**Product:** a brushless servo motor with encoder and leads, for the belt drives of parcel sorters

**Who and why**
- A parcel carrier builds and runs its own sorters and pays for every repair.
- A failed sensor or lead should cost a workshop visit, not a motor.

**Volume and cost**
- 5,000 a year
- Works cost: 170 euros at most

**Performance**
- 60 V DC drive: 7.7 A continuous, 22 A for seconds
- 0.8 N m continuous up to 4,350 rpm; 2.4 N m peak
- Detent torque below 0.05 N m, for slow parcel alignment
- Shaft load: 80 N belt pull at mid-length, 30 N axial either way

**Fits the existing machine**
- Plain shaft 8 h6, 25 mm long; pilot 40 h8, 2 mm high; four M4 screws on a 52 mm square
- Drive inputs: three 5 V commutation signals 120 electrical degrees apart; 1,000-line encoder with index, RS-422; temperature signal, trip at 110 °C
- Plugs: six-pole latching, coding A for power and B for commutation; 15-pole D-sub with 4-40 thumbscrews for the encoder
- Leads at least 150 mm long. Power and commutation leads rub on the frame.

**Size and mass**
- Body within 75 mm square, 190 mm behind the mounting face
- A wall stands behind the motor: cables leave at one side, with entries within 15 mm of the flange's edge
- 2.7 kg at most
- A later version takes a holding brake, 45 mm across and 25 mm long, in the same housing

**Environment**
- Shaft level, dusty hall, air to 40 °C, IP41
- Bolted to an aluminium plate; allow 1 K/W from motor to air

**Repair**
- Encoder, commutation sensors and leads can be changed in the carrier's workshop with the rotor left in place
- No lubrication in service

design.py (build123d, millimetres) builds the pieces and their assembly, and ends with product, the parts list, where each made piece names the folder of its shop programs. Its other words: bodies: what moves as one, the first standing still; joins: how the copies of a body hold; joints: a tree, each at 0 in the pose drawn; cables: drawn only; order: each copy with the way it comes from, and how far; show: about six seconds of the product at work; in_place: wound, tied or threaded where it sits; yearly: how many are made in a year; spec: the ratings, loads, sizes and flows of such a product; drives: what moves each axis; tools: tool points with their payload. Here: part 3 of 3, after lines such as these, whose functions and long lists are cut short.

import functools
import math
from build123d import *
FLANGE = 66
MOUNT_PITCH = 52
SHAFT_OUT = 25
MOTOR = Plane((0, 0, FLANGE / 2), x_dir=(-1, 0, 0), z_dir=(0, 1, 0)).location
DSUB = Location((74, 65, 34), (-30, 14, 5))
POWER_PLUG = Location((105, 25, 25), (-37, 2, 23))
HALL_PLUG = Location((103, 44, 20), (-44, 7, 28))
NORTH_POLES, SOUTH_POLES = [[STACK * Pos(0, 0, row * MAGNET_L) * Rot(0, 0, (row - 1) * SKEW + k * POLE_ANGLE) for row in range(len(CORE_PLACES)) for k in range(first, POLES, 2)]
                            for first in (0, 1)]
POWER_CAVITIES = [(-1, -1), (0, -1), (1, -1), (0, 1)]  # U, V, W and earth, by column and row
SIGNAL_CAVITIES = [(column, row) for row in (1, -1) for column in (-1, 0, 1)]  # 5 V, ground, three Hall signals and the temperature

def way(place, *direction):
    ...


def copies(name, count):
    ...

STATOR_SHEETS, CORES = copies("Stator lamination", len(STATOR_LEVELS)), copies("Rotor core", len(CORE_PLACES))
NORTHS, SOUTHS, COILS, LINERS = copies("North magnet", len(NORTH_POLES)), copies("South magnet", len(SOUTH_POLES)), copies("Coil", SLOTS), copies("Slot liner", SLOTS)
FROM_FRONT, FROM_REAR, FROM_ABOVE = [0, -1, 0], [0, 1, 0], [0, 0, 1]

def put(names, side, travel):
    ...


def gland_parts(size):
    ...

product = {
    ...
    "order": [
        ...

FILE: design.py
        {"group": "rotor", "steps": [
            {"put": ["Shaft-1"]},
            put("Balance ring-1", FROM_REAR, 118),
            put("Core key-1", way(MOTOR, 1, 0, 0), 15),
            *[put(piece, FROM_REAR, 118) for piece in CORES],
            *[put(magnet, way(place, 1, 0, 0), 8) for magnet, place in zip(NORTHS + SOUTHS, NORTH_POLES + SOUTH_POLES)],
            put("Balance ring-2", FROM_REAR, 45),
            {"put": ["Magnet band-1"], "in_place": "wound"},
            put("Retaining plate-1", FROM_FRONT, 42),
            put(["Front bearing inner-1", "Front bearing outer-1"], FROM_FRONT, 40),
            put("Circlip-1", FROM_FRONT, 32),
            put(["Rear bearing inner-1", "Rear bearing outer-1"], FROM_REAR, 35),
            put("Hub key-1", way(MOTOR, 1, 0, 0), 18)]},
        {"group": "rear end", "steps": [
            {"put": ["Rear housing-1"]},
            put(["Dowel-3", "Dowel-4"], FROM_FRONT, 10),
            put("Wave washer-1", FROM_FRONT, 20)]},
        {"group": "hall board", "steps": [{"put": ["Hall board-1"]}, put("Hall socket-1", FROM_REAR, 5)]},
        {"group": "sensor ring", "steps": [{"put": ["Sensor hub-1"]}, put("Sensor magnet-1", FROM_FRONT, 8)]},
        {"group": "dsub", "steps": [
            {"put": ["Dsub shell-1", "Dsub insert-1"]},
            put(copies("Thumbscrew", 2), way(DSUB, 0, 0, 1), 12),
            put("Dsub hood-2", way(DSUB, 0, 1, 0), 15),
            put("Dsub hood-1", way(DSUB, 0, -1, 0), 15),
            put("Hood nut-1", way(DSUB, 0, 1, 0), 6),
            put("Hood screw-1", way(DSUB, 0, -1, 0), 16),
            put("Hood nut-2", way(DSUB, 0, -1, 0), 6),
            put("Hood screw-2", way(DSUB, 0, 1, 0), 16)]},
        {"put": ["Front housing-1"]},
        put(["Dowel-1", "Dowel-2"], FROM_REAR, 10),
        put("@rotor", FROM_REAR, 80),
        put(copies("Pilot screw", 3), FROM_FRONT, 42),
        # A jig holds the shaft by its nose, and the stator comes down two rods in its tie holes; the rear ring leads through the bore
        put("@stator", FROM_REAR, 128),
        put("@rear end", FROM_REAR, 48),
        put(copies("Tie screw", 4), FROM_FRONT, 138),
        put("@hall board", FROM_REAR, 25),
        put(copies("Board screw", 2), FROM_REAR, 28),
        put("Earth terminal-1", FROM_REAR, 25),
        put("Lock washer-1", FROM_REAR, 25),
        put("Earth screw-1", FROM_REAR, 28),
        # A gland's body is screwed in first and its pressure screw tightened once the leads are plugged in; both go in as one here
        put(gland_parts("Large"), FROM_ABOVE, 8),
        put(gland_parts("Small"), FROM_ABOVE, 8),
        put(["Phase plug-1", *copies("Phase contact", 3)], FROM_REAR, 28),
        put("Hall plug-1", FROM_REAR, 22),
        put("@sensor ring", FROM_REAR, 25),
        # The depth from the encoder's posts to the sensor hub is gauged; rings of 0.4 to 1.8 in all, in steps of 0.1, bring it to 3.8
        put("Encoder shim-1", FROM_REAR, 15),
        put(["Encoder body-1", "Encoder disc-1"], FROM_REAR, 16),
        put(copies("Encoder screw", 2), FROM_REAR, 15),
        put("End screw-1", FROM_REAR, 12),
        {"put": ["Encoder plug-1"], "path": [[0, 0, 5], [0, 10, 0]]},
        # The back EMF is now tried against the Hall signals; the board's two screws stay in reach of a straight driver for trimming
        put("Gasket-1", FROM_REAR, 5),
        put("Rear cover-1", FROM_REAR, 5),
        put(copies("Cover screw", 4), FROM_REAR, 10),
        put("Hot sign-1", FROM_ABOVE, 5),
        # The three plugs are built on their leads, and hang on them. Contacts are crimped before they go in
        put("@dsub", way(DSUB, 0, 0, -1), 10),
        put(["Signal plug body-1", "Signal plug hood-1", *copies("Signal contact", len(SIGNAL_CAVITIES))], way(HALL_PLUG, 0, 0, -1), 20),
        put(["Plug body-1", "Plug hood-1", *copies("Plug contact", len(POWER_CAVITIES))], way(POWER_PLUG, 0, 0, -1), 20),
        {"put": [*copies("Plug tie", 2), "Bundle tie-1"], "in_place": "tied"},
    ],
    "show": [{"move": {"shaft": 1080}, "seconds": 2.5, "steady": True}, {"move": {"shaft": 1170}, "seconds": 0.7}, {"move": {"shaft": 1260}, "seconds": 0.7},
             {"move": {"shaft": 0}, "seconds": 2.5}],
    "spec": {"grams": 2450, "volts": 60, "watts": 462, "ip": 41, "mates": [["Front housing-1", f"holes {MOUNT_PITCH}"]],
             "loads": [{"on": "Shaft-1", "newtons": 80, "way": [0, 0, -1], "at": [0, -SHAFT_OUT / 2, FLANGE / 2]}, {"joint": "shaft", "newton_metres": 2.4}]},
}
